Small hospital laboratories and drug clinics run a few dozen colour tests a day on blood and urine. By hand this ties up a trained person, and small doses vary. They need a benchtop automated sample analyzer: a wet-chemistry instrument that draws sample and reagent, mixes them, keeps the mixture at body temperature and measures its colour by light. Reaction cells are washed and reused on board. The operator watches the work through a clear lid, which must stay wherever a hand leaves it, and no finger may reach the moving needle during a run.

The instrument is sold through dealers, whose technicians set it up and repair it on the customer's bench with ordinary hand tools. The room is at 15 to 30 °C, and spills and wet wiping are daily events.

The maker is a small instrument builder with two assemblers. It can bear one injection mould at most.

| Need | Target or limit |
|---|---|
| Yearly volume | 200 |
| Space, with screen and lid at any angle | 1,000 wide, 600 deep, 750 mm high |
| Mass | at most 70 kg |
| Samples on board | at least 20 tubes, 13 × 75 mm |
| Reagents on board | at least 12 bottles of 15 ml, 22 mm across, 60 high |
| Reactions on board | at least 40 |
| Doses | sample 2 to 30 µl, reagent up to 400 µl |
| Reading | at least 6 wavelengths, 340 to 700 nm, at 37 °C |
| Reagent storage | 12 °C or less in a 25 °C room |
| Supply | 230 V, IEC C14 inlet, at most 400 W |
| Screen | 12 inch touch monitor, VESA 75 |
| Hand loads | 100 N on the lid; 100 N down on the closed top beside the work area; 50 N rearward on the screen; 50 N down on the needle's carrier |
| Safety | IEC 61010-1; 12 mm test finger kept out with the lid shut |

The designer's answer:

**What the doses and hands ask**

1. **The largest mixture sizes the cell.** 30 + 400 = 430 µl. A cell with a 7 mm light path, 3.8 mm wide and 21.6 deep, holds about 560 µl. Forty-eight stand on a 42 mm radius, 5.5 mm apart.

2. **Two syringes.** A 2 mm lead screw moves 0.01 mm per step. On the 1,000 µl barrel, 2 µl would be only 12 steps; on a 100 µl barrel it is about 120. Both screw into one valve block.

**Where the needle goes**

3. **One swinging arm between two turning stores.** A gantry over racks would need about 150 × 78 mm for 20 tubes and 12 bottles, plus the cells. That means two guided axes, with every bottle open to the needle. A rotor brings each bottle under one 9 mm hole in a lid. A single rotor for everything also loses: 40 cells at this pitch need only a 35 mm radius, so the 37 °C ring would sit inside the cold store.

4. **Reach 110 mm.** Cells, wash well, samples and reagents lie at bearings of 221, 252, 272 and 291°, so the needle passes its wash on every trip between rotor and cells. The large rotor takes 25 tubes outside and 16 bottles inside.

5. **One 8 mm aluminium plate carries arm, rotors and optics**, on four 150 mm pillars. The 3 mm steel base could carry them directly, but the plate is (8/3)³ × 70/210 = 6 times as stiff, and base and case can then flex without moving the needle off its cell.

**Cold beside warm**

6. **Bottles stand in a closed pot that turns with the rotor.** A thermoelectric cooler blows through a duct over the sample tubes. Each air way there is 29.5 × 10 mm, in foam with a 6 mm floor, to keep condensation from dripping into samples.

7. **The cells run in a heated aluminium channel** with about 0.6 mm of air beside them at the top. Acetal spacers and a foam jacket keep its heat in. A halogen lamp shines through an eight-place filter wheel and the cell to a photodiode.

**Moving needle and rings**

8. **Steppers and toothed belts, counted from home sensors.** The ratios give whole steps: rotor 8:1, 64 steps a tube and 100 a bottle; cell ring 6:1, 25 a cell; filter wheel direct, 25 a filter. Masses below are estimates placed near the outer radius. Rotor and arm reach 180°/s in 0.1 s (31 rad/s²), cell ring and wheel 360°/s in 0.05 s (126 rad/s²).

| Axis | Needs | Steady rating |
|---|---|---|
| Swing, 4:1 | 0.6 kg × 0.11² × 31 = 0.23 N m | 25 N belt × 20.4 mm = 0.5 N m |
| Lift, 10 mm lead | 1 kg: 10 N | 55 N |
| Large rotor | 2 kg × 0.1² × 31 = 0.6 N m | 25 N × 51 mm = 1.3 N m |
| Cell ring | 0.5 kg × 0.047² × 126 = 0.14 N m | 0.75 N m |
| Filter wheel | 0.05 kg × 0.037² × 126 = 0.009 N m | 0.036 N m |
| Reagent syringe | 4 bar × 16.7 mm² = 7 N, plus seal | 165 N |
| Wash head | 0.1 kg: 1 N, plus hoses | 24 N |

9. **A preloaded 10 mm ball spline joins lift and swing.** Its nut turns with a brass hub on two 6902 bearings, and its foot turns in the lift carriage, so both motors stand still. 50 N at the needle is 5.5 N m, or about 110 MPa in the shaft's 8 mm end; martensitic stainless yields at 275 or more even when annealed. The lift motor needs at most 60 N × 10 mm / 2π = 0.095 N m to hold it, against 0.3.

10. **The arm's lead rises in a bent tube** that slides in a post behind the arm and comes down on the swing axis, so it twists instead of sweeping. Wash hoses hang in a slot of the channel with slack below.

**Closing the well around a tall arm**

11. **The glass stands off the case.** The arm's head is 68 mm above the sloping cheeks, so a pane lying on them would strike it. The 490 × 400 × 6 mm pane swings on two bars, and clear 5 mm acrylic guards close the sides, rear and front. They are taped on because acrylic grows more than glass.

12. **Friction holds the lid.** The pane alone asks 2.94 kg × 9.81 × 0.136 m = 3.9 N m shut; the whole lid is estimated at 5.3. Sprung friction washers give about 7.5. A magnet in a hinge bar works the lid switch, which stops arm and rotors while temperature control goes on.

**Making 200 a year**

- Case: steel sheet, laser-cut, bent and powder coated.
- Deck and tub: vacuum-formed ABS, with 1.5° and 3° of draft.
- Cell ring: moulded acrylic, the one mould, since it has 48 optical cells; 0.6° of draft.
- Rotor lid: PETG, filament printed. Duct, cell cover and arm covers: printed resin. Their inner air ways and hoods need no tool.
- Plates, channel and brackets: 6061 aluminium, milled or turned. Pivot studs, spindles and the cable post: turned stainless.
- Rotor discs: laser-cut acetal. Pot walls: sawn PVC pipe. Needles: bent 316 tube.
- Bought: motors, belts, bearings, spline, probe, pumps, valves, cooler, 24 V supply, computer, monitor, glass.

**Assembly and service**

1. Fit feet, main board, supply, computer and pumps to the base, then the drip and mains covers and the monitor's post.
2. Build rotor drives, channel, optics and arm module on the plate; tension the belts by sliding the motors; with the pillars screwed under it, set the plate on the base.
3. Add cheeks, syringe unit and deck, then rotors, covers and arm.
4. Close the case; hang the lid and monitor.

The water and waste bottles are behind a cap with thumb screws, the lamp behind a rear door. The cell ring lifts out after two thumb screws, its own and the wash head's, with that head laid aside on its hoses.

**Check against the brief**

- Volume: processes suit 200 a year with one mould; not costed.
- Space: met. 904 mm wide with the screen, 504 deep at the lid's widest swing, about 675 high open.
- Mass: estimated 60 kg; to be weighed.
- Capacity: met, with 25 tubes, 16 bottles and 48 cells.
- Doses: volumes met; accuracy to be tested. The beam's top lies 6.6 mm over the cell floor, so mixtures under about 160 µl cannot be read; whether any test needs less is still to be asked of the buyer.
- Reading: eight filter places, met. 37 °C is to be tested, and so is 340 nm, which needs a UV-transmitting acrylic.
- Reagents at 12 °C: to be tested.
- Supply: C14 inlet fitted. The 24 V side is laid out for at most 12 A, or 288 W, which is about 340 W at the mains at 85 % efficiency; met.
- Screen: VESA 75, met.
- Lid staying at any angle: about 7.5 N m of friction against 5.3, both estimates; to be tested.
- Lid, 100 N: 29 N m at the free edge puts 1.4 kN on each 4 mm stop pin, 2.5 mm out from its seat: about 570 MPa in bending, which a hardened pin bears. Pushed at one corner, a single pin could see twice that, 1,140 MPa, under the 1,500 or so at which a through-hardened one yields; whether its seat in the softer stud holds is not yet shown. A single bar could see 240 MPa at its slot and 230 in bending, over the 210 or so at which annealed 304 stainless yields. Both bars are therefore cut from quarter-hard 316, which yields at about 500 away from its welds, costs more and, not being magnetic, leaves the lid switch its magnet's field; to be tested.
- Closed top, 100 N: to be tested.
- Screen, 50 N at its top edge: 7 MPa of bending in the post; its 3 mm screen plate and the sway are to be tested.
- Needle carrier, 50 N: shaft and motor hold by calculation; needle position afterwards to be tested.
- Test finger: shut gaps are 2 mm at the sides and about 5 at rear and front; met at rest. The rear guard bends under a push, so that is to be tested.
- IEC 61010-1: missed as long as the arm can sink without power and the opening lid can pinch a finger; all else is to be tested.
- Hand tools: hex-socket and thumb screws, a few hexagon nuts and one circlip; service to be tried by a technician.
- Spills, wiping and a room at 15 to 30 °C: tub and channel have drains, and sheet covers roof the main board and supply; to be tested wet, and at both temperatures.
- Mixing and washing: a vibrating needle stirs, and the wash head rinses and dries the cells; evenness and carry-over to be tested.

No axis has an encoder, so a lost step shows only at the next homing, and a patient could be given a wrong value. The controller therefore holds back every result until all axes have homed, which adds some seconds to a run, and discards it if any of them has lost a step. No instrument is delivered before its controller does so.

Not accepted: no axis has a brake. Without power, only friction and motor detent hold the arm up, and a used needle could sink into a hand. A spring must carry the arm's weight, about 10 N; its life has to be worked out.

Also open: the PTFE drying block is only pressed on its needle and may creep loose; a barb on the needle must hold it. Nothing may be stored on the rear shelf, where the lid's guard swings. With the lid fully open that guard stands under 3 mm over the shelf and under 4 mm behind the case's upright, and can pinch a finger, so an opening angle about 20° smaller must leave 25 mm at both.

To be done next:

1. Push the lid at one corner; this holds up release.
2. Find room for the arm's spring, which the model that follows doesn't have yet; this holds up release.
3. Make the lid's opening angle smaller; this holds up release.

design.py (build123d, millimetres) builds the pieces and their assembly, and ends with product, the parts list, where each made piece names the folder of its shop programs. Its other words: bodies: what moves as one, the first standing still; joins: how the copies of a body hold; joints: a tree, each at 0 in the pose drawn; stops: copies that meet at the end of a range; loops: pins that close a linkage; couples: gears, screws, belts and cables; springs: their two ends; cables: drawn only; order: each copy with the way it comes from, and how far; show: about six seconds of the product at work; along: threaded on before the wire is fixed; yearly: how many are made in a year; spec: the ratings, loads, sizes and flows of such a product; drives: what moves each axis; tools: tool points with their payload; unit: two parts of one bought reducer or screw. Part 1 of 6:

FILE: design.py
"""Benchtop photometric analyzer: one pipetting arm serves a cooled sample and reagent rotor and a heated cuvette ring."""

from functools import cache
from math import acos, atan2, cos, degrees, hypot, pi, radians, sin, sqrt, tan

from build123d import *


UP, DOWN, LEFT, RIGHT, FORE, AFT = (0, 0, 1), (0, 0, -1), (-1, 0, 0), (1, 0, 0), (0, -1, 0), (0, 1, 0)
STANDING, HANGING = (Align.CENTER, Align.CENTER, Align.MIN), (Align.CENTER, Align.CENTER, Align.MAX)
PITCH = {2.5: 0.45, 3: 0.5, 4: 0.7, 5: 0.8, 6: 1}
CLEAR = {2.5: 2.9, 3: 3.4, 4: 4.5, 5: 5.5, 6: 6.6}
CLINCH = {3: 4.2, 4: 5.4, 5: 6.4}  # holes for self-clinching nuts
DOWEL_HOLE = 2.98  # a 3 mm dowel is pressed in


def polar(radius, angle, about=(0, 0)):
    return about[0] + radius * cos(radians(angle)), about[1] + radius * sin(radians(angle))


def ring_of(count, radius, first=0, about=(0, 0)):
    return [polar(radius, first + 360 * k / count, about) for k in range(count)]


def square_of(side, about=(0, 0), turned=0):
    return ring_of(4, side / sqrt(2), 45 + turned, about)


def frame_of(xs, ys):
    return [(xs[0], ys[0]), (xs[1], ys[0]), (xs[1], ys[1]), (xs[0], ys[1])]


def level(spots, z):
    return [(x, y, z) for x, y in spots]


def shifted(spots, by):
    return [(x + by[0], y + by[1]) for x, y in spots]


# ---- Case
SHEET, THICK_SHEET = 2, 3
FOOT_H = 15
FLOOR_Z = FOOT_H + THICK_SHEET
HALF_W, CHEEK_W, CHEEK_LIP = 245, 22, 12
NOSE_Z, RIDGE, LEAN = 280, (325, 480), 15
RISE = (RIDGE[1] - NOSE_Z) / RIDGE[0]
BACK_Y, HOUSING_Z, CAP_D = 450, 315, 75
SHELF_Z = HOUSING_Z - SHEET  # behind the ridge the case steps down, and the lid's rear guard swings into the step
PUNCH_ROOM = 30  # a cheek's upright flange ends so far under the ridge
LEFT_X, LEFT_Y, RIGHT_X, RIGHT_Y = -350, 85, 440, 160
SEAM, PLINTH_Y, BASE_FLANGE, SIDE_SCREW_Z = 0.6, 64, 30, 36
FRONT = Plane((0, (NOSE_Z - FLOOR_Z) * tan(radians(LEAN)), FLOOR_Z), RIGHT, (0, -cos(radians(LEAN)), -sin(radians(LEAN))))
FRONT_HALF, FRONT_EAR, FRONT_H, EAR_H, LOW_EAR_V = 234, 238, 235, 23, 32
PLINTH_TAB_X, PLINTH_TAB_OUT = (-238, -154), 18
FRONT_SCREWS = [(x, v) for x in (-229, 229) for v in (59, 203)]
CHEEK_DOT = (-232, 258)
SLOT_W, SLOT_L, SLOT_PITCH, SLOT_X, SLOT_ROWS = 5, 37, 11.7, 161, ((120, 24), (39, 29))
WINDOW_V, WINDOW_HALF = 159, (68, 50)
WINDOW_RELIEF = (64, 229)  # for the tub's rim, under the deck
VENT_SCREWS = [(x, 96) for x in (-92, -45, 55)]
HATCH_X, HATCH_W, HATCH_V, HATCH_CORNER, HATCH_SCREW = -180, 86, (73, 207), (20, 13), (-187, 198)
HATCH_SILL, HATCH_STUDS, HATCH_STUD = 93, [(HATCH_X + x, 88) for x in (-25, 25)], (5.4, 3, 5)  # stud: shank, neck, head
FEET = [(-182, 88), (182, 88), (-320, 120), (339, 215), (-320, 420), (-208, 420), (208, 420), (405, 420)]
CHEEK_SCREW_X, CHEEK_SCREW_Y = 231, (110, 260, 410)
REAR_SCREWS = [(x, y, z) for x in (-231, 231) for y, z in ((BACK_Y, 50), (BACK_Y, 285), (RIDGE[0] + SHEET, 390))]
LEFT_WAYS, RIGHT_WAYS, WAY_D = [(240, 92), (240, 124)], [(306, 60), (306, 90)], 22  # leads and hoses pass the cheeks here, and no hand does
INLET_AT, INLET_SIZE, INLET_HOLES = (145, 60), (28, 48), 40  # IEC C14 module
FAN_AT, FAN_HOLES, PORT_AT, PORT_HOLES = (70, 215), 71.5, (400, 70), 34
EARTH_SPOTS, REAR_EARTH_AT, LOCK_WASHER = [(x, 362) for x in (130, 146, 162)], (90, 62), (8, 4.3, 0.6)  # a stud for each earth lead
LAMP_DOOR_AT, LAMP_OPENING, DOOR_LAP, DOOR_SCREWS = (-120, 225), (110, 100), 15, [(-63, 0), (63, 0)]
OVERFLOW_AT, OVERFLOW_HOLE = (-104, 239), 8
SPILL_SLOTS = [((340, 314), 150), ((-150, 228), 100), ((90, 300), 120)]

# ---- Deck
DECK_WALL, TOOL_EDGE, DRAFT = 3, 2, 1.5
LIP_Z, LEDGE_Z, DECK_Z, STEP_Z, RIM_DROP = 247, 261, 283, 304, 9
RAMP_Y, STEP_Y, WALL_Y, DECK_END = (50, 118), 240, 314, RIDGE[0] - SEAM
DECK_HALF, WELL_HALF = 222, 215
DECK_POSTS, DECK_STUD, DECK_SCREW_HOLE = [(x, 42) for x in (-202, -30, 202)], (20, 2, 10), 6.2  # stud: base, its thickness, thread's length
ROTOR_AT, ROTOR_OPENING, BULGE_R = (89, 116), 118, 133
CUVETTE_OPENING = 56
DUCT_W, DUCT_END, DUCT_TOP = 76, 288, 308

# ---- Arm
ARM_AT, REACH, ARM_ANGLE = (-16, 220), 110, 221
ARM_Z, ARM_W, ARM_H, ARM_WALL = 369, 20, 38, 1.6
HEAD_X, HEAD_R, HEAD_H = 107, 13.5, 40
PROBE_L, LIFT_DOWN, LIFT_UP, SWING_RANGE = 75, 78, 52, (-40, 80)
SHAFT_D, PLAY = 10, 0.05
LOOP_D, LOOP_WALL, LOOP_SPAN, LOOP_R, LOOP_TOP, LOOP_END = 8, 0.8, 64, 20, 443, ARM_Z + 35
CABLE_POST_D, CABLE_POST_TOP = 16, 344
TUBE_GUIDE_AT, TUBE_GUIDE_D, TUBE_GUIDE_TOP = (-39, 0), 14, 332
WASH_ANGLE, WELL_D, WELL_TOP = 252, 16, 287
PROBE_AT, WELL_AT = polar(REACH, ARM_ANGLE, ARM_AT), polar(REACH, WASH_ANGLE, ARM_AT)
CABLE_POST_AT, GUIDE_AT = shifted([(0, LOOP_SPAN), TUBE_GUIDE_AT], ARM_AT)
COLLAR_HOLE = 13.5
DECK_HOLES = [(ARM_AT, COLLAR_HOLE), (CABLE_POST_AT, CABLE_POST_D + 1.5), (GUIDE_AT, 8.5), (WELL_AT, WELL_D + 2)]

# ---- Cuvette station
CELLS, CELL_R, LIGHT_PATH, CELL_W, CELL_WALL, CELL_FLOOR, DOSE_ANGLE = 48, 42, 7, 3.8, 1.2, 1.4, 60
CUVETTE_AT = polar(-CELL_R, DOSE_ANGLE, PROBE_AT)
COVER_R, COVER_Z, COVER_STEP, KNOB_R, KNOB_Z = 54.5, 258, (44, 262), 31, 283
HOOD_R, HOOD_CHORD, HOOD_Z, COVER_WALL = 63, 22, 287, 2.4

# ---- Sample and reagent rotor
SAMPLES, SAMPLE_R, SAMPLE_HOLE, FIRST_SAMPLE = 25, 101, 13.5, 196  # for 13 x 75 tubes
REAGENTS, REAGENT_R, REAGENT_HOLE = 16, 65, 22.5
TUBE_L, TUBE_SEAT, TUBE_SEAT_GAP, DISC_VENTS, DISC_VENT, RETURN_R, RETURN_D = 75, 8, 5, ring_of(12, 33.5, 15), 10, 77, 7
DISC_R, DISC_Z, DISC_T, DRUM_R, DRUM_TOP = 114, 248, 6, 88, 272
ROTOR_LID_R, ROTOR_LID_Z, ROTOR_LID_TOP, BAND_W, BAND_TOP, BAND_END = 82, 274, 289, 73, 302, 72
TUB_R, TUB_TOP, TUB_STEP_Z, TUB_WALL, TUB_DRAFT, DRUM_WALL = 113, LIP_Z - 1, 203, 2, 3, 7
FLARE_Z, FLARE = 240, 30  # the tub's rim reaches out under the deck's lip and catches what runs off it
COLLAR_R, FOAM_T, COLLAR_Z, WRAP = 112, 6, (227, FLARE_Z - 0.5), 359.5


def swing_to(radius):
    """The arm's bearing at which the probe stands over that circle of the large rotor."""
    dx, dy = ROTOR_AT[0] - ARM_AT[0], ROTOR_AT[1] - ARM_AT[1]
    return 360 + degrees(atan2(dy, dx) - acos((REACH**2 + dx**2 + dy**2 - radius**2) / (2 * REACH * hypot(dx, dy))))


LID_PROBE_AT, LID_PROBE_D = polar(REACH, swing_to(REAGENT_R), (ARM_AT[0] - ROTOR_AT[0], ARM_AT[1] - ROTOR_AT[1])), 9

# ---- Lid
PIVOT, LID_TILT, LID_RANGE = (245, 399), 42.5, 90
GLASS_T, GLASS_OUT, GLASS_HOLE = 6, 124, 10
GLASS_SPAN = (-137, 263)  # shut, it roofs the arm and both rotors; open, its rear edge dips behind the body
FITTING_X, FITTING_D, FITTING_U, FITTING_H, GASKET_T = 204, 28, (70, 161), 6, 1.5
BAR_X, BAR_W, EYE_R, BRANCH_AT = 213, 16, 17, 0.64
BAR_TIP = (FITTING_U[1], GLASS_OUT - GASKET_T - FITTING_H - BAR_W / 2)
STUD_D, JOURNAL_D, STUD_HOLES, STOP_R, STOP_D, STOP_HOLE, STOP_L, STOP_OUT = 28, 10, 14, 10.2, 4, 3.98, 16, 6.8
FRICTION_T, JOURNAL_L = 1, 7.8
STUD_FACE = HALF_W - SHEET - BAR_X - THICK_SHEET - FRICTION_T
LID = Plane((0, *PIVOT), (0, -cos(radians(LID_TILT)), sin(radians(LID_TILT))), LEFT)  # x toward the glass's free edge, y out through it
STUD_SCREWS = square_of(STUD_HOLES, PIVOT, -LID_TILT)
LID_SWITCH_AT, LID_SWITCH_SIZE, LID_MAGNET_D, LID_MAGNET_AT = (209, 388), (16, 8, 21), 4, polar(38, degrees(atan2(BAR_TIP[1], BAR_TIP[0])))
# The arm stands higher than the cheeks, so the shut glass stands off them, and clear guards close the room between
GUARD_T, TAPE_T, TAPE_W, GUARD_TAB = 5, 2, 6, (40, 80)
GUARD_X, GUARD_TOP = HALF_W + TAPE_T, GLASS_OUT - TAPE_T
FRONT_GUARD_AT, REAR_GUARD_AT = (266, 90.5), (-117, -1)  # their free inner edges, in the lid's plane
GUARD_HEEL, GUARD_RELIEF = (-108, -11), 3  # the side guards lap the cheeks up to the ridge; the corners clear the side housings when the lid is open
BEVEL_U = FRONT_GUARD_AT[0] - (GUARD_TOP - FRONT_GUARD_AT[1])  # the front guard meets the glass at 45 degrees
GUARD_SPAN = (REAR_GUARD_AT[0] - GUARD_T, BEVEL_U + GUARD_T * sqrt(2))
FRONT_GUARD_SECTION = [FRONT_GUARD_AT, polar(GUARD_T, 45, FRONT_GUARD_AT), (GUARD_SPAN[1], GUARD_TOP), (BEVEL_U, GUARD_TOP)]

# ---- Monitor
MONITOR_AT, MONITOR_SIZE, SCREEN_SIZE, BEZEL_SIZE = (407, 361, 510), (288, 30, 229), (231, 176), (260, 207)
POST_AT, POST_D, POST_WALL, POST_TOP, POST_RING = (342, 418.5), 35, 3, 562, (39, 3)
VESA, POST_SCREW_Z = 75, (485, 535)  # VESA 75
POST_FLAT, POST_FLAT_L = 1, 104  # seat of the VESA plate
STAY_TOP, STAY_SCREWS = HOUSING_Z - SHEET - 0.3, [(275, 294), (380, 294)]
MONITOR_HUMP, POST_FOOT_H, POST_FOOT_HOLES = (104, 8), 6, ring_of(3, 9, 90)
POST_CABLE_Z, POST_SLOT = (130, 450), (40, 16)  # HDMI (20 x 11) and USB-A (16 x 8) plugs pass

# ---- Mechanism plate and the three spindles
PLATE_Z, PLATE_T, PLATE_X, PLATE_Y = 168, 8, (-236, 216), (35, 326)
PLATE_TOP = PLATE_Z + PLATE_T
PILLARS, PILLAR_D = frame_of((-205, 205), (82, 314)), 20
CABLE_HOLES, CABLE_HOLE_D = [(-195, 175), (-125, 300), (-45, 165), (-50, 68), (190, 222)], 22
SPINDLE_D, BEARING_OD, BEARING_W, SWING_BORE, SWING_BEARING_W = 12, 28, 8, 15, 7  # bearings 6001 and 6902
TIGHT, LOOSE = 0.005, 0.01  # on a shaft's radius: k5 under a bearing, g6 under a pulley
HOUSING_D, HOUSING_H, HOUSING_FLANGE, HOUSING_PILOT, HOUSING_LIP = 33, 26, (48, 5), 2, 2
HOUSING_HOLES, SHOULDER_BORE, SEAT_L = ring_of(3, 20.2, 90), 25, HOUSING_H + HOUSING_PILOT - HOUSING_LIP
SPINDLE_FOOT, SPINDLE_TOP, SPINDLE_HEAD, DRIVE_PIN_R, FLAT = 143, 234, (44, 6), 19, 0.5
PILOT_L, DRIVE_PIN_OUT, SLIP_HOLE = 10, 8, 3.1  # a rotor that lies on top of its pin is out of its thumb screw's reach
NEMA23, NEMA17, NEMA11 = (56.4, 56, 47.1, 38.1, 6.35, 4), (42, 40, 31, 22, 5, 3), (28, 32, 23, 22, 5, 2.5)  # side, length, holes, pilot, shaft, thread
MOTOR_SHAFT, TENSION = 30, 3
SENSOR_H, SENSOR_LUG, SENSOR_FOOT = 11, 11, 2

# ---- Belt drives, GT2
BELT_W, BELT_PITCH, PULLEY_W, PULLEY_BOSS = 6, 2, 10, 7
ROTOR_TEETH, CUVETTE_TEETH, SWING_TEETH = (160, 20), (96, 16), (64, 16)
ROTOR_BELT, CUVETTE_BELT, SWING_BELT = 560, 300, 280
ROTOR_BELT_WAY, CUVETTE_BELT_WAY, SWING_BELT_WAY = 60, 180, 90
PULLEY_Z, ROTOR_FLAG, CUVETTE_FLAG, SWING_SENSOR = 154, (40, 200), (24, 330), (29, 65)  # home places: radius, bearing


def pitch_r(teeth):
    return teeth * BELT_PITCH / (2 * pi)


def centres(teeth, belt):
    """The distance of two pulleys at which this belt is taut."""
    large, small = map(pitch_r, teeth)
    free = belt - pi * (large + small)
    return (free + sqrt(free**2 - 8 * (large - small) ** 2)) / 4


ROTOR_MOTOR_AT = polar(centres(ROTOR_TEETH, ROTOR_BELT), ROTOR_BELT_WAY, ROTOR_AT)
CUVETTE_MOTOR_AT = polar(centres(CUVETTE_TEETH, CUVETTE_BELT), CUVETTE_BELT_WAY, CUVETTE_AT)
SWING_MOTOR_AT = polar(centres(SWING_TEETH, SWING_BELT), SWING_BELT_WAY)

# ---- Arm module, from the arm's axis
ARM_PLATE_Z, LIFT_PLATE_Z, SWING_PULLEY_Z, CARRIAGE_Z, CARRIAGE_T = 252, 63, 268, 158, 12
ARM_PLATE_TOP, CARRIAGE_TOP = ARM_PLATE_Z + PLATE_T, CARRIAGE_Z + CARRIAGE_T
ARM_POSTS, ARM_POST_D, ARM_WINDOW = [(-68, -10), (-68, 98), (32, 90)], 12, ((-58, 18), (-18, 87))
LIFT_SCREW_AT, LIFT_RODS, ROD_D, LIFT_FLAG_AT, FOOT_KEEPER_AT = (-30, 42), [(-30, 12), (-30, 72)], 10, (0, 40), (0, 11)
LEAD_D, LIFT_LEAD, LIFT_SCREW_L, NUT_FLANGE, NUT_BODY, NUT_HOLES = 8, 10, 160, (22, 3.5), (10.2, 12), [(-8, 0), (8, 0)]
FOOT_BEARING, SPIGOT, SPIGOT_FLAT, LIFT_FLAG_L, LIFT_FLAG_IN = (8, 16, 5), (8, 14), 3.2, 80, 7
SPLINE_NUT, SPLINE_GROOVE, NUT_KEYWAY = (19, 30), 2.4, (3.05, 8.3, 12)  # ball spline 10; keyway: width, floor radius, length
HUB_TOP, HUB_SEAT, SWING_BOSS, SWING_SCREW_Z, CIRCLIP = SWING_PULLEY_Z + PULLEY_W, 23, 33, SWING_PULLEY_Z - PULLEY_BOSS / 2, (18.5, 14.3, 1)  # circlip DIN 471 15
VANE_RING, VANE_FLAG, SWING_STOPS = (22, -33, 205), (32, 46, 111), [polar(SWING_SENSOR[0], a) for a in (1, 196)]  # radius, first and last bearing
SWING_SENSOR_FOOT = SWING_PULLEY_Z - SHEET - 1 - 25
SENSOR_NUT = (7, 2.5)  # the swing sensor's lock nut M5 x 0.5: across flats, height
LINEAR_BEARING = (19, 29)  # LM10UU
FOOT_SEAT, BUSH_SEAT = FOOT_BEARING[1] - 0.01, LINEAR_BEARING[0] + 0.03  # pressed, bonded
ARM_BASE_T, ARM_BED, ARM_ROOT_H, ARM_SET_Z, ARM_SCREW_X = 8, 11, 16, 10, (26, 73)
RIB_X, RIB_TOP, GRIP_Z, GRIP_HOLE, ARM_LEAD_D = (9.5, 13.5), 29, 24, 5.5, 3
STIRRER_X, STIRRER_SIZE, HOLDER_W, HOLDER_H, SHANK_D, HOLDER_BUSH, MOUNT_D, CRASH_TRAVEL = 99, (8, 18), 13, 7, 6, (8, 10), 12, 4
HOLDER_TOP, HOLDER_SCREW_Z, CAP_SCREW_Z, CAP_LUG = ARM_BED + HOLDER_H, ARM_BED + HOLDER_H / 2, 32, (9, -5.5)  # lug: width, inner face
PROBE_HEAD_TOP, FERRULE_TOP, PROBE_PLUG = HOLDER_TOP + 5, ARM_H - CRASH_TRAVEL, (7, 8)
LEVEL_BOARD, LEVEL_BOARD_AT, LEVEL_BOARD_HOLES, BOARD_T = (58, 15), (44, 0, ARM_BED), [(-25, 0), (25, 0)], 1.6
LEVEL_SOCKETS = {"lead": -15, "probe": 12, "stirrer": 18.5}
SPRING_D, SPRING_WIRE, SPRING_FREE, SPRING_L = 7.5, 0.5, 21, ARM_H - PROBE_HEAD_TOP

# ---- Large rotor and cooler, from the rotor's axis
TRAY_Z, TRAY_R, HUB_D, HUB_SCREWS, TRAY_SCREWS = 205, 92, 50, ring_of(3, 18, 60), ring_of(4, 48, 180 / REAGENTS)
POT_H, POT_WALL, POT_SLEEVE, TUBE_RING_R = DISC_Z - TRAY_Z - DISC_T, (180, 2.5), (56, 3), (78, 105)  # pipes: diameter, wall
DRUM_SCREWS, TUB_SCREWS, DRAIN_AT, STANDPIPE = ring_of(4, DRUM_R - DRUM_WALL / 2, 11.25), ring_of(3, 68, 0), polar(80, 150), (34, 198, 37)
TUB_Z, SUMP_R, PAD_R, TUB_SPACER_D, TUB_JACKET_R, TUB_JACKET_WRAP = PLATE_TOP + FOAM_T, 10, 106, 9, 110.4, 276
COOLER_X, COOLER_Y, COOLER_TOP, DUCT_FRONT, DUCT_WALL = 50, (122, 200), 236, 122, 2.5
DUCT_PINS, DUCT_PIN, DUCT_FLOAT, BRIDGE_Z = [(0, 130), (0, 164)], (7, 30), 1.2, TRAY_Z + TUBE_L + 1
LININGS, LINING_T, LINING_W, LINING_WAY = 5, 8, DUCT_W - 3, ((2, 31.5), (BRIDGE_Z + 6, BAND_TOP - 5))  # each air way: across, up
BRIDGE_Y = DUCT_FRONT - LININGS * LINING_T
COOLER_SCREWS, COOLER_DRAIN = [(-42, 132), (-42, 190), (42, 190)], (0, 147)
TONGUE_W, TONGUE_Y, TONGUE_TOP, MAGNET_Z, KNOB_D, KNOB_H = 18, 64, 292, 283, 24, 15
AIR_WAYS, AIR_WAY_W, SUPPLY_Y, RETURN_Y = (16.5, 28), 9, (4, 23), 44
LINER_R, LINER_T, LINER_WALL, LINER_LIP_Z, LIP_GAP, SKIRT_R = 80, 1.2, 2, 260, 70, 40
KNOB_TOP, LID_BEARING, LID_HUB_D, LID_HUB_CUP = DISC_Z + DISC_T + KNOB_H, (8, 16, 5), 29, 4  # bearing 688, stainless and shielded

CHANNEL_Z, CHANNEL_TOP, CHANNEL_R, CHANNEL_BORE, CHANNEL_SHELF = 207, 238, 57, 24, SPINDLE_TOP - 2
GROOVE_Z, GROOVE_W, JACKET_T, JACKET_HOLE = 212, 11, 4, 8
CELL_Z, CELL_TOP, WALL_R = 213, SPINDLE_TOP + 2, 51.5
CHANNEL_SCREWS, THERMISTOR_AT = [polar(WALL_R, a) for a in (30, 200, 310)], polar(30, 160)
COVER_PIN_ANGLES, COVER_NOTCH_W, COVER_NOTCH_H, COVER_LEAD_IN = (20, 160, 270), 3.4, 5, 1.5  # unevenly spaced, so that the cover goes on one way only
COVER_PINS = [polar(WALL_R + 0.5, a) for a in COVER_PIN_ANGLES]
CHANNEL_DOWELS, GROOVE_DRAIN, GRIP_D, GRIP_H = [polar(52, a) for a in (15, 215)], polar(CELL_R, 55), 16, 10
PELTIER_AT, PELTIER_SIZE, PELTIER_HOLES = (0, -41), (30, 24), [(11, 11), (-11, -11)]
BEAM_Z, FILTERS, FILTER_R, FILTER_D, WHEEL_R, WHEEL_Y, WHEEL_T = 220, 8, 25, 12.5, 37, 64, 4
OPTICS_Y, OPTICS_X, OPTICS_SCREWS, OPTICS_DOWELS, LAMP_BORE, LAMP_L = 81, (-43, 14), (-33, 4), (-24, -5), 14, 68
DIODE_CAN, DIODE_FLANGE, DIODE_Y, DIODE_POCKET, DIODE_POCKET_TOP = (4.7, 4.5), (5.5, 0.5), 30, (20, 16, 5.5), BEAM_Z + 6  # JEDEC TO-18; pocket: width, depth, corner
WASH_Z, WASH_T, WASH_LIFT, WASH_ROD, WASH_PIN, HEAD_SECTOR = 238.5, 4, 35, 100, 143, (92, 151)
WASH_ROD_D, TANG_T, TANG_H, TANG_SLOT, TANG_NOTCH, WASH_BOSS, WASH_SCREW_Z, WASH_SCREW_L = 4.76, 3.4, 7.5, 6.3, 0.5, 4.6, 4.5, 12
NEEDLES, RINSE_ANGLE, NEEDLE_D, NEEDLE_WALL, NEEDLE_TAIL = (112.5, 127.5, 135), 120, 1.6, 0.3, 228
WASH_NEEDLE, RINSE_NEEDLE, OVERFLOW_NEEDLE = (CELL_R, WALL_R, CELL_Z + 2), (40.8, 52.8, CELL_Z + 2), (43, 50.2, CELL_TOP - 5)  # radii of the two legs, tip
ALL_NEEDLES = [(angle, WASH_NEEDLE) for angle in NEEDLES] + [(RINSE_ANGLE, OVERFLOW_NEEDLE), (RINSE_ANGLE, RINSE_NEEDLE)]
HOSE_SLOT_R, HOSE_SLOT_W, WASH_HOLE, DRYING_BLOCK = 51.9, 6.4, (-37, 44), (6, 2.8, 8)
DRYING_SECTION = [(side * (DRYING_BLOCK[1] / 2 - less), z) for side in (1, -1) for less, z in ((0.15, 0), (0, 2), (0, DRYING_BLOCK[2]))[::side]]
DRYING_BORE, DRYING_MOUTH = 1.5, 1.8  # pressed on its needle, countersunk
WASH_ROD_AT = polar(WALL_R - 0.5, WASH_ROD)
WASH_MOTOR_SCREWS = square_of(NEMA11[2], WASH_ROD_AT, WASH_ROD)[1::2]
WELL_PORTS, NIPPLE_D, WELL_FOAM_Z = ((218, FORE), (246, AFT), (264, AFT)), 5, 275  # feed, drain, overflow
GROMMET_HOLES = CABLE_HOLES + shifted([WASH_HOLE, GROOVE_DRAIN], CUVETTE_AT)

# ---- Syringe unit, from the back of its web
SYRINGE_AT, SYRINGE_X, FRAME_X, FRAME_Z, FRAME_D = (-297, 128), (-25, 25), (-49, 52), (70, 250), 72
BARREL_Y, LEAD_Y, SLIDE_ROD_Y, SLIDE_ROD_D, SYRINGE_LEAD, STROKE = -16, 29, 58, 6, 2, 60
SLIDE_Z, SLIDE_H, NOSE_W, NOSE_H, SLIDE_FLAG_Z = 118, 17, 10, 10, 14
SLIDE_BEARING, SLIDE_SEAT = (12, 35), 11.9  # LM6LUU, pressed
BLOCK_X, BLOCK_Y, BLOCK_H, BLOCK_SCREWS = 32, (-26, 26), 21, [(-8, 17), (8, 17)]
PORT, PORT_PITCH, PORT_CORE, PORT_THREAD, PORT_FLOOR = 6.35, 0.907, 5.5, 4.6, 6  # 1/4-28 flat bottom
STUB_L, STUB_TIP, RISER_D, GALLERY_D, GALLERY_PLUG = 6.5, (5, 2), 1.5, 2.6, (2.5, 6)  # a bought stub from its shoulder; its plain sealing tip: diameter, length
STUB_GAP, STUB_THREAD = STUB_L - PORT_FLOOR, PORT_FLOOR - STUB_TIP[1]
SYRINGE_BORES = (4.61, 1.46)  # 1000 and 100 microlitres in a stroke
SYRINGE_FIXINGS = [(SYRINGE_AT[1] + 13, z) for z in (92, 128)]
SYRINGE_HOME_Z = SLIDE_Z + STROKE / 2 + SLIDE_FLAG_Z

# ---- What stands on the base
BOARD_AT, BOARD_SIZE, STANDOFF_D, STANDOFF_L = (60, 152), (240, 120), 4.2, 12
BOARD_HOLES = [(x, y) for x in (-115, 0, 115) for y in (-55, 55)]
BOARD_FIXINGS, BOARD_Z = shifted(BOARD_HOLES, BOARD_AT), FOOT_H + STANDOFF_L
SUPPLY_AT, SUPPLY_SIZE, SUPPLY_HOLES = (10, 381), (215, 115, 30), frame_of((-75, 75), (-25, 25))
COMPUTER_AT, COMPUTER_SIZE, COMPUTER_HOLES = (340, 358), (170, 56, 190), frame_of((-65, 65), (-18, 18))
PUMPS, PUMP_HEADS, PUMP_MOTORS = [(-180, 150), (-126, 126)], [(28, 30, 46), (44, 36, 60)], [(26, 38), (36, 54)]  # water, waste
PUMP_HOLES = [[(side * (width / 2 + 6), 0) for side in (-1, 1)] for width, _, _ in PUMP_HEADS]
BOTTLES, BOTTLE_SIZE, PORT_D = [(290, 240), (388, 240)], (85, 110, 230), 22
SHIELD_X, SHIELD_Y, SHIELD_EAVE, SHIELD_FALL, SHIELD_LIP, SHIELD_FOOT, SHIELD_NOTCH = (-72, 192), (78, 220), 65, 2, 12, 18, (7, 16)
SHIELD_SCREWS = frame_of((SHIELD_X[0] - 9, SHIELD_X[1] + 9), (110, 200))
MAINS_X, MAINS_Y, MAINS_TOP, MAINS_WAY = (-108, 174), (317, BACK_Y - SHEET - 1), 96, (150, 45)
MAINS_SCREWS = frame_of((MAINS_X[0] - 9, MAINS_X[1] + 9), (MAINS_Y[0] + 28, MAINS_Y[1] - 27))
MANIFOLD_AT, MANIFOLD_H, MANIFOLD_HOLES, MANIFOLD_VALVES = (-140, 272), 20, [(-61, 0), (61, 0)], [(x, 13) for x in range(-44, 45, 22)]
WATER_NIPPLES = [(x, -4) for x in (-36, -18, 6, 30)]  # from the pump; to syringes, well and rinsing needle
WASTE_NIPPLES = [(x, -18) for x in range(-40, 41, 10)]  # from four needles, well, tub, cooler and groove; to the pump
HOSE_NIPPLE, NEEDLE_NIPPLE = (4, 2), (NEEDLE_D, 1)  # for hoses 5 x 3 and 2.3 x 1.3
AXES = ("reagent syringe", "sample syringe", "cuvette rotor", "wash head", "filter wheel", "lift", "swing", "rotor")
CHANNEL_X, MOTOR_ROW, HOME_ROW, FRONT_ROW = (-100, -75, -50, -25, 25, 50, 75, 100), 44, 53, -52
SOCKETS = {"water pump": -102, "waste pump": -90, "manifold": -75, "valve": -60, "lamp": -48, "Peltier": -36, "thermistor": -24, "photodiode": -12, "lid": 13, "arm": 36, "fan": 58, "host": 72, "cooler sensor": 86}
SOCKETS = ({name: (x, FRONT_ROW) for name, x in SOCKETS.items()} | {"supply": (110, -8), "cooler": (110, -32), "computer": (113, 19), "bottles": (0, 42)}
           | {f"{axis} {kind}": (x, row) for axis, x in zip(AXES, CHANNEL_X) for kind, row in (("motor", MOTOR_ROW), ("home", HOME_ROW))})
CHEEK_SCREWS = [(s * CHEEK_SCREW_X, y) for s in (-1, 1) for y in CHEEK_SCREW_Y]
PUMP_SCREWS = [spot for holes, at in zip(PUMP_HOLES, PUMPS) for spot in shifted(holes, at)]
UNIT_SCREWS = shifted(SUPPLY_HOLES, SUPPLY_AT) + shifted(COMPUTER_HOLES, COMPUTER_AT)
BASE_THREADS = PUMP_SCREWS + shifted(MANIFOLD_HOLES, MANIFOLD_AT)
BASE_HOLES = {3: BASE_THREADS, 4: EARTH_SPOTS, CLINCH[4]: FEET + SHIELD_SCREWS + MAINS_SCREWS, STANDOFF_D: BOARD_FIXINGS, CLEAR[4]: CHEEK_SCREWS + UNIT_SCREWS,
              CLEAR[5]: PILLARS + shifted(POST_FOOT_HOLES, POST_AT), OVERFLOW_HOLE: [OVERFLOW_AT]}
INLET_SCREWS, PORT_SCREWS = (shifted([(-span / 2, 0), (span / 2, 0)], about) for span, about in ((INLET_HOLES, INLET_AT), (PORT_HOLES, PORT_AT)))


# ---- Features
def drill(spots, way, d, depth):
    """Holes from these points along way."""
    with Locations(*[Plane(spot, z_dir=way) for spot in spots]):
        Cylinder(d / 2, depth, align=STANDING, mode=Mode.SUBTRACT)


def tap(spots, way, size, depth, pitch=None):
    """Blind threads, drilled three pitches deeper."""
    pitch = pitch or PITCH[size]
    drill(spots, way, size, depth)
    drill(spots, way, round(size - pitch, 1), depth + 3 * pitch)


def boss(spots, way, d, height):
    with Locations(*[Plane(spot, z_dir=way) for spot in spots]):
        Cylinder(d / 2, height, align=STANDING)


def block(xs, ys, zs, mode=Mode.ADD):
    with Locations((min(xs), min(ys), min(zs))):
        Box(*(abs(b - a) for a, b in (xs, ys, zs)), align=Align.MIN, mode=mode)


def outline(corners, plane=Plane.XY, radius=0):
    """A sketch through these corners; a third number is that corner's own radius."""
    with BuildSketch(plane) as sketch:
        Polygon(*[c[:2] for c in corners], align=None)
        for x, y, *own in corners:
            if r := own[0] if own else radius:
                fillet(sketch.vertices().sort_by_distance((x, y, 0))[0], r)
    return sketch.sketch


def turned(profile, at=(0, 0), mode=Mode.ADD):
    """Revolves (radius, z) corners about an upright axis; a third number chamfers that corner."""
    corners = []
    for before, (r, z, *edge), after in zip([profile[-1], *profile], profile, [*profile[1:], profile[0]]):
        here = Vector(r, z)
        corners += [tuple(here + (Vector(*near[:2]) - here).normalized() * edge[0])[:2] for near in (before, after)] if edge else [(r, z)]
    revolve(outline(corners, Plane((*at, 0), RIGHT, FORE)), Axis((*at, 0), UP), mode=mode)


def fold(a, b, up, t, angle, leg, wider=(0, 0)):
    """Bends the sheet's edge a-b toward up, at an inner radius of one thickness, and adds the flat leg. Gives the new edge."""
    along = (b - a).normalized()
    axis = Axis(a + up * (2 * t if angle > 0 else -t), -along if angle > 0 else along)
    revolve(Face(Wire.make_polygon([a, b, b + up * t, a + up * t])), axis, abs(angle))
    a, b = (axis.position + (p - axis.position).rotate(Axis((0, 0, 0), axis.direction), abs(angle)) for p in (a, b))
    a, b, up = a - along * wider[0], b + along * wider[1], up.rotate(Axis((0, 0, 0), axis.direction), abs(angle))
    out = along.cross(up)
    extrude(Face(Wire.make_polygon([a, b, b + up * t, a + up * t])), leg, dir=out)
    return a + out * leg, b + out * leg, up


def pan(plane, corners, t, flanges, short=None):
    """A sheet on plane with anticlockwise corners, and flanges {edge: (height, angle, return lip)} by their outside sizes. Flanges meet corner to corner, or stop short {edge: (at start, at end)}."""
    count, points = len(corners), [Vector(*c) for c in corners]
    ways = [(points[(k + 1) % count] - points[k]).normalized() for k in range(count)]
    setback = [2 * t * tan(radians(abs(flanges[k][1]) / 2)) if k in flanges else 0 for k in range(count)]
    inner = [points[k] + (ways[k] * setback[k - 1] - ways[k - 1] * setback[k]) / ways[k - 1].cross(ways[k]).Z for k in range(count)]
    extrude(outline([tuple(p)[:2] for p in inner], plane), t, dir=plane.z_dir)
    for k, (height, angle, *lip) in flanges.items():
        after = (k + 1) % count
        turns = [ways[k].get_angle(ways[near]) if near in flanges and angle * flanges[near][1] > 0 else 0 for near in ((k - 1) % count, after)]
        stops = (short or {}).get(k, (0, 0))
        relief = [stop or (t / 2 if 0 < turn < 45 else 0) for turn, stop in zip(turns, stops)]
        wider = [t * tan(radians(turn / 2)) - 0.3 + back if turn and not stop else 0 for turn, back, stop in zip(turns, relief, stops)]
        ends = [plane.from_local_coords(end) for end in (inner[k] + ways[k] * relief[0], inner[after] - ways[k] * relief[1])]
        edge = fold(*ends, plane.z_dir, t, angle, height - setback[k] - 2 * t * len(lip), wider)
        if lip:
            fold(*edge, t, 90, lip[0] - 2 * t)


def on(plane, spots, height=0):
    return [tuple(plane.from_local_coords((u, v, height))) for u, v in spots]


# ---- Deck
@cache
def deck_core():
    """What lies under the deck, with sharp edges. Grown by the tool's edge radius it is the forming tool, and by one wall more the show face."""
    slope, low, high, wall = tan(radians(DRAFT)), LIP_Z - 12, 500, DECK_WALL + TOOL_EDGE
    rim_z = NOSE_Z - RIM_DROP - wall * hypot(1, RISE)
    floor = [(-60, LEDGE_Z - wall), (RAMP_Y[0], LEDGE_Z - wall, 30), (RAMP_Y[1], DECK_Z - wall, 30), (STEP_Y + wall, DECK_Z - wall, 9),
             (STEP_Y + wall + (STEP_Z - DECK_Z) * slope, STEP_Z - wall, 1), (WALL_Y + wall, STEP_Z - wall, 9),
             (WALL_Y + wall + (high - STEP_Z) * slope, high), (-60, high)]
    with BuildPart() as room:
        extrude(outline(floor, Plane.YZ), HALF_W, both=True)
        sides = [(side * (WELL_HALF + wall + (z - DECK_Z) * slope), z) for side, z in ((-1, low), (1, low), (1, high), (-1, high))]
        extrude(outline(sides, Plane.XZ), BACK_Y, both=True, mode=Mode.INTERSECT)
        fillet([e for e in room.edges() if abs(e.center().X) > WELL_HALF - 5 and e.center().Y > -59 and e.center().Z < high - 1], 7.5)
    with BuildPart() as tool:
        front = [(wall + (z - LEDGE_Z) * slope, z) for z in (low, rim_z + wall * RISE)]
        back = DECK_END + 10
        extrude(outline([front[0], (back, low), (back, rim_z + back * RISE), front[1]], Plane.YZ), DECK_HALF + 10, both=True)
        with Locations((*ROTOR_AT, low)):
            Cone(BULGE_R - wall + (LEDGE_Z - low) * slope, BULGE_R - wall - 5 * slope, LEDGE_Z + 5 - low, align=STANDING, rotation=(0, 0, 90))
        add(room.part, mode=Mode.SUBTRACT)
        for centre, radius in ((ROTOR_AT, ROTOR_OPENING), (CUVETTE_AT, CUVETTE_OPENING)):
            with Locations((*centre, low)):
                Cone(radius + wall - (LEDGE_Z - low) * slope, radius + wall + (DECK_Z + 5 - LEDGE_Z) * slope, DECK_Z + 5 - low, align=STANDING, rotation=(0, 0, 90), mode=Mode.SUBTRACT)
        half = DUCT_W / 2 + wall + 0.3
        notch = frame_of((ROTOR_AT[0] - half, ROTOR_AT[0] + half), (ROTOR_AT[1], DUCT_END + wall + 0.3))
        extrude(outline(notch, Plane.XY.offset(low), 7.5), STEP_Z - low, taper=-DRAFT, mode=Mode.SUBTRACT)
    return tool.part


def deck_grown(by):
    return deck_core().solid().offset_3d([], by, kind=Kind.ARC)


def make_deck():
    with BuildPart() as part:
        add(deck_grown(TOOL_EDGE + DECK_WALL))
        add(deck_grown(TOOL_EDGE), mode=Mode.SUBTRACT)
        block((-DECK_HALF, DECK_HALF), (-60, DECK_END), (LIP_Z, 500), Mode.INTERSECT)
        for at, d in DECK_HOLES:
            drill([(*at, STEP_Z + 5)], DOWN, d, 40)
        drill([(-HALF_W, *PIVOT)], RIGHT, STUD_D + 2, 2 * HALF_W)
    return part.part


def make_deck_post():
    """Three carry the deck's front on the mechanism plate."""
    return pillar(ARM_POST_D, LEDGE_Z - DECK_WALL - DECK_STUD[1] - PLATE_TOP)


# ---- Case
def side_screws(front):
    """Where a housing's cap and its cover are screwed to the base."""
    return [front + 22, front + 44], [front + CAP_D + 25, BACK_Y - 30]


def make_base():
    left, right, back = LEFT_X + SHEET, RIGHT_X - SHEET, BACK_Y - SHEET - 0.5
    (tab_left, tab_right), relief_x, relief_y = PLINTH_TAB_X, PLINTH_TAB_X[1] + THICK_SHEET, PLINTH_Y + 3 * THICK_SHEET
    corners = [(relief_x, PLINTH_Y), (HALF_W, PLINTH_Y), (HALF_W, RIGHT_Y + 5), (right, RIGHT_Y + 5), (right, back), (left, back), (left, LEFT_Y + 5), (-HALF_W, LEFT_Y + 5),
               (-HALF_W, PLINTH_Y), (tab_right, PLINTH_Y), (tab_right, relief_y), (relief_x, relief_y)]
    down = (FOOT_H + 1, -90)
    with BuildPart() as part:
        pan(Plane.XY.offset(FOOT_H), corners, THICK_SHEET, {0: down, 3: (BASE_FLANGE, 90), 4: down, 5: (BASE_FLANGE, 90)})
        tab = [(tab_left, PLINTH_Y), *[(x, PLINTH_Y - PLINTH_TAB_OUT, 3) for x in PLINTH_TAB_X], (tab_right, PLINTH_Y)]
        extrude(outline(tab, Plane.XY.offset(FOOT_H)), THICK_SHEET)
        for x, front in ((left + 8, LEFT_Y), (right - 8, RIGHT_Y)):  # a ledge on which each cap stands
            block((x, HALF_W if x > 0 else -HALF_W), (front, front + 5), (FOOT_H, FLOOR_Z))
        for d, spots in BASE_HOLES.items():
            drill(level(spots, FLOOR_Z), DOWN, d, THICK_SHEET)
        with BuildSketch(Plane.XY.offset(FOOT_H)):
            for spot, length in SPILL_SLOTS:
                with Locations(spot):
                    SlotOverall(length, SLOT_W)
        extrude(amount=THICK_SHEET, mode=Mode.SUBTRACT)
        for x, way, front in ((left, RIGHT, LEFT_Y), (right, LEFT, RIGHT_Y)):
            drill([(x, y, SIDE_SCREW_Z) for y in sum(side_screws(front), [])], way, CLINCH[4], THICK_SHEET)
    return part.part


def cheek(side):
    """A cheek: side is -1 on the left and 1 on the right."""
    back, step = BACK_Y - SHEET, SHELF_Z - SHEET - SEAM
    corners = [(FRONT.origin.Y, FLOOR_Z), (back, FLOOR_Z), (back, step), (RIDGE[0], step), RIDGE, (0, NOSE_Z)]
    flanges = {k: (CHEEK_W, 90) for k in range(6)} | {4: (CHEEK_W, 90, CHEEK_LIP)}
    with BuildPart() as part:
        pan(Plane.YZ.offset(-HALF_W), corners, SHEET, flanges, {2: (0, CHEEK_W + 2 * SHEET), 3: (2 * SHEET, PUNCH_ROOM)})
        block((-HALF_W, CHEEK_W - HALF_W), (RIDGE[0] - SEAM, back), (RIDGE[1] - CHEEK_LIP - 3 * SHEET, RIDGE[1]), Mode.SUBTRACT)  # the lip ends before the rear panel
        drill([(-CHEEK_SCREW_X, y, FLOOR_Z) for y in CHEEK_SCREW_Y], UP, CLINCH[4], SHEET)
        drill([(x, y - SHEET, z) for x, y, z in REAR_SCREWS if x < 0], FORE, CLINCH[4], SHEET)
        drill(on(FRONT, [s for s in FRONT_SCREWS if s[0] < 0]), -FRONT.z_dir, CLINCH[4], SHEET)
        drill(on(FRONT, [CHEEK_DOT]), -FRONT.z_dir, 4, SHEET)
        drill([(-HALF_W, *spot) for spot in STUD_SCREWS], RIGHT, CLEAR[4], SHEET)
        drill([(-HALF_W, *spot) for spot in (RIGHT_WAYS if side > 0 else LEFT_WAYS)], RIGHT, WAY_D, SHEET)
        if side > 0:
            drill([(-HALF_W, *spot) for spot in STAY_SCREWS], RIGHT, CLINCH[4], SHEET)
            mirror(about=Plane.YZ, mode=Mode.REPLACE)
        else:
            drill([(-HALF_W, *spot) for spot in SYRINGE_FIXINGS], RIGHT, CLEAR[4], SHEET)
            drill([(-HALF_W, *LID_SWITCH_AT)], RIGHT, CLEAR[4], SHEET)
    return part.part


def make_left_cheek():
    return cheek(-1)


def make_right_cheek():
    return cheek(1)


def make_front_panel():
    """Drawn flat, with its show face up."""
    low_ear = frame_of((FRONT_HALF, FRONT_EAR), (LOW_EAR_V, LOW_EAR_V + EAR_H))
    right = [(FRONT_HALF, SEAM), *low_ear, (FRONT_HALF, FRONT_H - EAR_H), (FRONT_EAR, FRONT_H - EAR_H), (FRONT_EAR, FRONT_H)]
    window = shifted([(-WINDOW_HALF[0], WINDOW_V), (WINDOW_HALF[0], WINDOW_V), (WINDOW_HALF[1], FRONT_H + 1), (-WINDOW_HALF[1], FRONT_H + 1)], (ROTOR_AT[0], 0))
    relief = shifted(frame_of((-WINDOW_RELIEF[0], WINDOW_RELIEF[0]), (WINDOW_RELIEF[1], FRONT_H + 1)), (ROTOR_AT[0], 0))
    with BuildPart() as part:
        with BuildSketch():
            add(outline(right + [(-x, v) for x, v in reversed(right)], radius=1))
            add([outline(window), outline(relief)], mode=Mode.SUBTRACT)
            add(outline(frame_of((HATCH_X - HATCH_W / 2 + 6, HATCH_X + HATCH_W / 2 - 6), (HATCH_SILL, HATCH_SCREW[1] - 9)), radius=5), mode=Mode.SUBTRACT)
            for x, v in HATCH_STUDS:
                SlotCenterPoint((x, HATCH_SILL), (x, v), HATCH_STUD[1] + 0.4, mode=Mode.SUBTRACT)
            with Locations(*[(SLOT_X - k * SLOT_PITCH, v) for v, count in SLOT_ROWS for k in range(count)]):
                SlotOverall(SLOT_L, SLOT_W, rotation=90, mode=Mode.SUBTRACT)
        extrude(amount=SHEET)
        for d, spots in ((CLEAR[4], FRONT_SCREWS), (CLINCH[4], [HATCH_SCREW]), (CLINCH[3], VENT_SCREWS)):
            drill(level(spots, 0), UP, d, SHEET)
    return part.part

def make_hatch():
    """Drawn as it lies on the front panel. Its two studs hook into the sill, so that it hangs there when its screw is out."""
    (bottom, top), half, (dx, dv) = HATCH_V, HATCH_W / 2, HATCH_CORNER
    corners = shifted([(-half, bottom), (half, bottom), (half, top - dv), (half - dx, top), (dx / 2 - half, top), (-half, top - dv)], (HATCH_X, 0))
    with BuildPart() as part:
        extrude(outline(corners, Plane.XY.offset(SHEET), 4), SHEET)
        drill([(*HATCH_SCREW, SHEET)], UP, CLEAR[4], SHEET)
        drill(level(HATCH_STUDS, SHEET), UP, HATCH_STUD[0], SHEET)
    return part.part


def make_rear_panel():
    """Back, shelf and upright. The upright ties the cheeks together at the ridge; its holes lie across two bends and are a size wider."""
    half, knee = HALF_W - SEAM, SHELF_Z - 2 * SHEET
    plane = Plane((0, BACK_Y, 0), RIGHT, FORE)
    with BuildPart() as part:
        extrude(outline(frame_of((-half, half), (FLOOR_Z + 1, knee)), plane), SHEET, dir=plane.z_dir)
        shelf = fold(Vector(half, BACK_Y, knee), Vector(-half, BACK_Y, knee), plane.z_dir, SHEET, 90, BACK_Y - RIDGE[0] - 4 * SHEET)
        fold(*shelf, SHEET, -90, RIDGE[1] - SEAM - SHELF_Z - SHEET)
        for x, y, z in REAR_SCREWS:
            drill([(x, y, z)], FORE, CLEAR[5 if z > SHELF_Z else 4], SHEET)
        drill(on(plane, square_of(FAN_HOLES, FAN_AT)), FORE, CLEAR[4], SHEET)
        drill(on(plane, INLET_SCREWS), FORE, CLINCH[3], SHEET)
        drill(on(plane, [REAR_EARTH_AT]), FORE, 4, SHEET)
        drill(on(plane, shifted(DOOR_SCREWS, LAMP_DOOR_AT)), FORE, CLINCH[4], SHEET)
        with BuildSketch(plane):
            with Locations(LAMP_DOOR_AT):
                RectangleRounded(*LAMP_OPENING, 10)
            with Locations(INLET_AT):
                RectangleRounded(*INLET_SIZE, 2)
            for k in range(-4, 5):
                with Locations((FAN_AT[0] + 8 * k, FAN_AT[1])):
                    SlotOverall(2 * sqrt(38**2 - (8 * k) ** 2), SLOT_W, rotation=90)
        extrude(amount=SHEET, mode=Mode.SUBTRACT)
    return part.part


def make_lamp_door():
    with BuildPart() as part:
        with BuildSketch():
            RectangleRounded(*(side + 2 * DOOR_LAP for side in LAMP_OPENING), 6)
        extrude(amount=SHEET)
        drill(level(DOOR_SCREWS, 0), UP, CLEAR[4], SHEET)
    return part.part


def housing(side, cap):
    """A side housing's cover (side, top and back), or the cap that closes its front."""
    x, front = (LEFT_X, LEFT_Y) if side < 0 else (RIGHT_X, RIGHT_Y)
    width, screws = abs(x) - HALF_W - SEAM, side_screws(front)
    with BuildPart() as part:
        if cap:
            pan(Plane((0, front, 0), LEFT, AFT), frame_of((abs(x) - width, abs(x)), (FLOOR_Z, HOUSING_Z)), SHEET, {1: (CAP_D - SEAM, 90), 2: (CAP_D - SEAM, 90)})
        else:
            pan(Plane.YZ.offset(-abs(x)), frame_of((front + CAP_D + SEAM, BACK_Y), (FLOOR_Z, HOUSING_Z)), SHEET, {1: (width, 90), 2: (width, 90)})
        drill([(-abs(x), y, SIDE_SCREW_Z) for y in screws[not cap]], RIGHT, CLEAR[4], SHEET)
        if side > 0:
            mirror(about=Plane.YZ, mode=Mode.REPLACE)
        if side > 0 and not cap:
            drill([(*POST_AT, HOUSING_Z)], DOWN, POST_D + 1, SHEET)
            drill([(PORT_AT[0], BACK_Y, PORT_AT[1])], FORE, PORT_D, SHEET)
            drill([(x, BACK_Y, z) for x, z in PORT_SCREWS], FORE, CLINCH[3], SHEET)
    return part.part


def make_left_cover():
    return housing(-1, False)


def make_left_cap():
    return housing(-1, True)


def make_right_cover():
    return housing(1, False)


def make_right_cap():
    return housing(1, True)


# ---- Lid
def make_glass():
    """Toughened, with ground edges. Drawn in the lid's plane."""
    with BuildPart() as part:
        block(GLASS_SPAN, (GLASS_OUT, GLASS_OUT + GLASS_T), (-HALF_W, HALF_W))
        fillet(part.edges().filter_by(Axis.Y), 2)
        drill([(u, GLASS_OUT, s * FITTING_X) for u in FITTING_U for s in (-1, 1)], AFT, GLASS_HOLE, GLASS_T)
    return part.part


def make_guard_tape():
    """It lies on the glass's two side edges and across its underside, and gives as the acrylic grows with warmth."""
    rear, front = GUARD_SPAN
    with BuildPart() as part:
        for side in (-1, 1):
            block(GUARD_SPAN, (GLASS_OUT, GLASS_OUT + TAPE_W), (side * HALF_W, side * GUARD_X))
        for span in ((rear, rear + TAPE_W), (front - TAPE_W, front)):
            block(span, (GUARD_TOP, GLASS_OUT), (-GUARD_X, GUARD_X))
    return part.part


def make_side_guard():
    """Drawn in the lid's plane. It passes outside the cheek; its notches take the rear guard's tab and the front guard's bevel."""
    (rear, front), (inner, edge), top = GUARD_SPAN, REAR_GUARD_AT, GLASS_OUT + GLASS_T
    corners = [(*GUARD_HEEL, 3), (*FRONT_GUARD_AT, 1), (BEVEL_U, GUARD_TOP), (front, GUARD_TOP), (front, top, 3), (rear, top, 3), (rear, edge + GUARD_RELIEF)]
    with BuildPart() as part:
        extrude(outline(corners), GUARD_T)
        block((rear, inner), (GUARD_TAB[0] - 0.25, GUARD_TAB[1] + 0.25), (0, GUARD_T), Mode.SUBTRACT)
    return part.part


def make_rear_guard():
    """Drawn flat. It stands square to the glass, and shut it reaches down to the ridge."""
    edge, (low, high), tip = REAR_GUARD_AT[1], GUARD_TAB, GUARD_X + GUARD_T
    right = [(HALF_W - GUARD_RELIEF, edge), (GUARD_X, edge + GUARD_RELIEF), (GUARD_X, low), (tip, low, 1), (tip, high, 1), (GUARD_X, high), (GUARD_X, GUARD_TOP)]
    with BuildPart() as part:
        extrude(outline(right + [(-x, *rest) for x, *rest in reversed(right)]), GUARD_T)
    return part.part


def make_front_guard():
    """Drawn in the lid's plane. Shut, it stands before the cheeks and over the deck's lip; the glass overhangs it as a grip."""
    with BuildPart() as part:
        extrude(outline(FRONT_GUARD_SECTION), GUARD_X + GUARD_T, both=True)
    return part.part


def make_hinge_bar():
    """Cut from quarter-hard sheet, since a push at the lid's corner may bear on one bar alone."""
    toe, fork = (FITTING_U[0], BAR_TIP[1]), (BAR_TIP[0] * BRANCH_AT, BAR_TIP[1] * BRANCH_AT)
    with BuildPart() as part:
        with BuildSketch():
            Circle(EYE_R)
            for start, end in (((0, 0), BAR_TIP), (fork, toe)):
                SlotCenterPoint(((start[0] + end[0]) / 2, (start[1] + end[1]) / 2), end, BAR_W)
                with Locations(end):
                    Rectangle(BAR_W, BAR_W / 2, align=(Align.CENTER, Align.MIN))
            Circle(JOURNAL_D / 2 + 0.1, mode=Mode.SUBTRACT)
            with BuildLine(mode=Mode.PRIVATE) as track:
                CenterArc((0, 0), STOP_R, 180, LID_RANGE)
            SlotArc(track.edge(), STOP_D + 0.2, mode=Mode.SUBTRACT)
        extrude(amount=THICK_SHEET)
        drill([(*LID_MAGNET_AT, 0)], UP, LID_MAGNET_D + 0.1, THICK_SHEET)
    return part.part


def keyed_washer(t):
    """The stop pin keeps it from turning, so the hinge bar slips between two full friction faces."""
    with BuildPart() as part:
        boss([(0, 0, 0)], UP, STUD_D, t)
        drill([(0, 0, 0)], UP, JOURNAL_D + 0.2, t)
        drill([(-STOP_R, 0, 0)], UP, STOP_D + 0.2, t)
    return part.part


def make_friction_washer():
    return keyed_washer(FRICTION_T)


def make_pressure_washer():
    return keyed_washer(SHEET)


def make_glass_seat():
    with BuildPart() as part:
        turned([(CLEAR[5] / 2, 0), (FITTING_D / 2, 0, 0.5), (FITTING_D / 2, FITTING_H, 0.5), (CLEAR[5] / 2, FITTING_H)])
    return part.part


def make_glass_cap():
    """Its shank stands in the glass, inside the two grommets."""
    shank = GLASS_T + 2 * GASKET_T - 0.4
    with BuildPart() as part:
        turned([(0, -shank), (4, -shank, 0.4), (4, 0), (FITTING_D / 2, 0, 0.4), (FITTING_D / 2, FITTING_H, 1.5), (0, FITTING_H)])
        tap([(0, 0, -shank)], UP, 5, 8)
    return part.part


# ---- Covers on the deck
def make_rotor_lid():
    """A ball bearing carries it on the rotor's knob, and the duct's tongue keeps it from turning. Cold air comes in by its left air ways and goes back by the right ones."""
    rim, top, band = ROTOR_LID_TOP - 3, ROTOR_LID_TOP, BAND_TOP
    with BuildPart() as hump:
        turned([(0, rim - 2), (ROTOR_LID_R - 2.5, rim - 2), (ROTOR_LID_R - 2.5, rim + 1.5), (42, band), (0, band)])
        block((-BAND_W / 2, BAND_W / 2), (-ROTOR_LID_R, 0), (rim - 2, band), Mode.INTERSECT)
        block((-BAND_W / 2, BAND_W / 2), (-20, BAND_END), (rim - 2, band))
    with BuildPart() as part:
        turned([(0, ROTOR_LID_Z), (ROTOR_LID_R, ROTOR_LID_Z, 3), (ROTOR_LID_R, rim), (ROTOR_LID_R - 8, top), (0, top)])
        fillet(part.edges().filter_by(GeomType.CIRCLE).filter_by_position(Axis.Z, rim - 0.1, rim + 0.1), 3)
        add(hump.part)
        block((-ROTOR_LID_R, ROTOR_LID_R), (BAND_END, ROTOR_LID_R), (ROTOR_LID_Z, band), Mode.SUBTRACT)
        with BuildSketch(Plane.XY.offset(band)):
            with BuildLine():
                Polyline((-33, -30), (-33, 1), (33, 1), (33, -30))
                ThreePointArc((33, -30), (0, -38), (-33, -30))
            make_face()
            fillet(vertices(), 3)
        extrude(amount=-11, mode=Mode.SUBTRACT)
        drill([(*LID_PROBE_AT, top)], DOWN, LID_PROBE_D, top - ROTOR_LID_Z)
        block((-TONGUE_W / 2 - 0.3, TONGUE_W / 2 + 0.3), (TONGUE_Y, BAND_END), (ROTOR_LID_Z, TONGUE_TOP + 0.5), Mode.SUBTRACT)
        for side, start in ((-1, SUPPLY_Y[0]), (1, RETURN_Y)):
            for x in AIR_WAYS:
                block((side * x - AIR_WAY_W / 2, side * x + AIR_WAY_W / 2), (start, BAND_END), (ROTOR_LID_Z, band - 5), Mode.SUBTRACT)
        drill([(0, TONGUE_Y, MAGNET_Z)], FORE, 6.2, 3)
        for d, depth in ((LID_BEARING[1] + 0.3, LID_BEARING[2]), (LID_BEARING[1] - 2.4, LID_BEARING[2] + 1)):  # the bearing is bedded in epoxy
            drill([(0, 0, ROTOR_LID_Z)], UP, d, depth)
    return part.part


def make_lid_liner():
    """It shuts the lid's bearing in, and its lip runs inside the drum. Air enters inside the skirt, sinks through the disc into the pot, rises round the bottles and leaves outside the skirt."""
    floor, wall, disc = ROTOR_LID_Z - LINER_T, LINER_WALL, DISC_Z + DISC_T
    near, far = AIR_WAYS[0] - AIR_WAY_W / 2, AIR_WAYS[1] + AIR_WAY_W / 2
    with BuildPart() as part:
        turned(frame_of((LID_BEARING[1] / 2 - 1, LINER_R), (floor, ROTOR_LID_Z)))
        turned(frame_of((SKIRT_R, SKIRT_R + wall), (disc + 1, floor)))
        turned(frame_of((LINER_R - wall, LINER_R), (LINER_LIP_Z, floor)))
        block((-LIP_GAP / 2, LIP_GAP / 2), (TONGUE_Y, LINER_R), (LINER_LIP_Z, floor), Mode.SUBTRACT)
        for xs, ys in (((-LINER_R, LINER_R), (BAND_END - 0.5, LINER_R)), ((-far, -near), SUPPLY_Y), ((near, far), (RETURN_Y, LINER_R)), ((-TONGUE_W / 2 - 1, TONGUE_W / 2 + 1), (TONGUE_Y - 0.5, LINER_R))):
            block(xs, ys, (disc, ROTOR_LID_Z), Mode.SUBTRACT)
        drill([(*LID_PROBE_AT, floor)], UP, LID_PROBE_D, LINER_T)
    return part.part


def make_lid_hub():
    """It hangs in the lid's bearing. Its cup drops over the rotor's knob and turns with it, so that nothing slides on the knurl."""
    cup, journal, shoulder = KNOB_D / 2 + 0.15, LID_BEARING[0] / 2 + 0.02, ROTOR_LID_Z - KNOB_TOP
    top = shoulder + LID_BEARING[2]
    with BuildPart() as part:
        turned([(2.5, 0), (cup, 0), (cup, -LID_HUB_CUP, 1.2), (LID_HUB_D / 2, -LID_HUB_CUP, 0.3), (LID_HUB_D / 2, shoulder / 2, 0.5), (journal + 1, shoulder / 2), (journal + 1, shoulder),
                (journal, shoulder), (journal, top, 0.4), (2.5, top)])
    return part.part
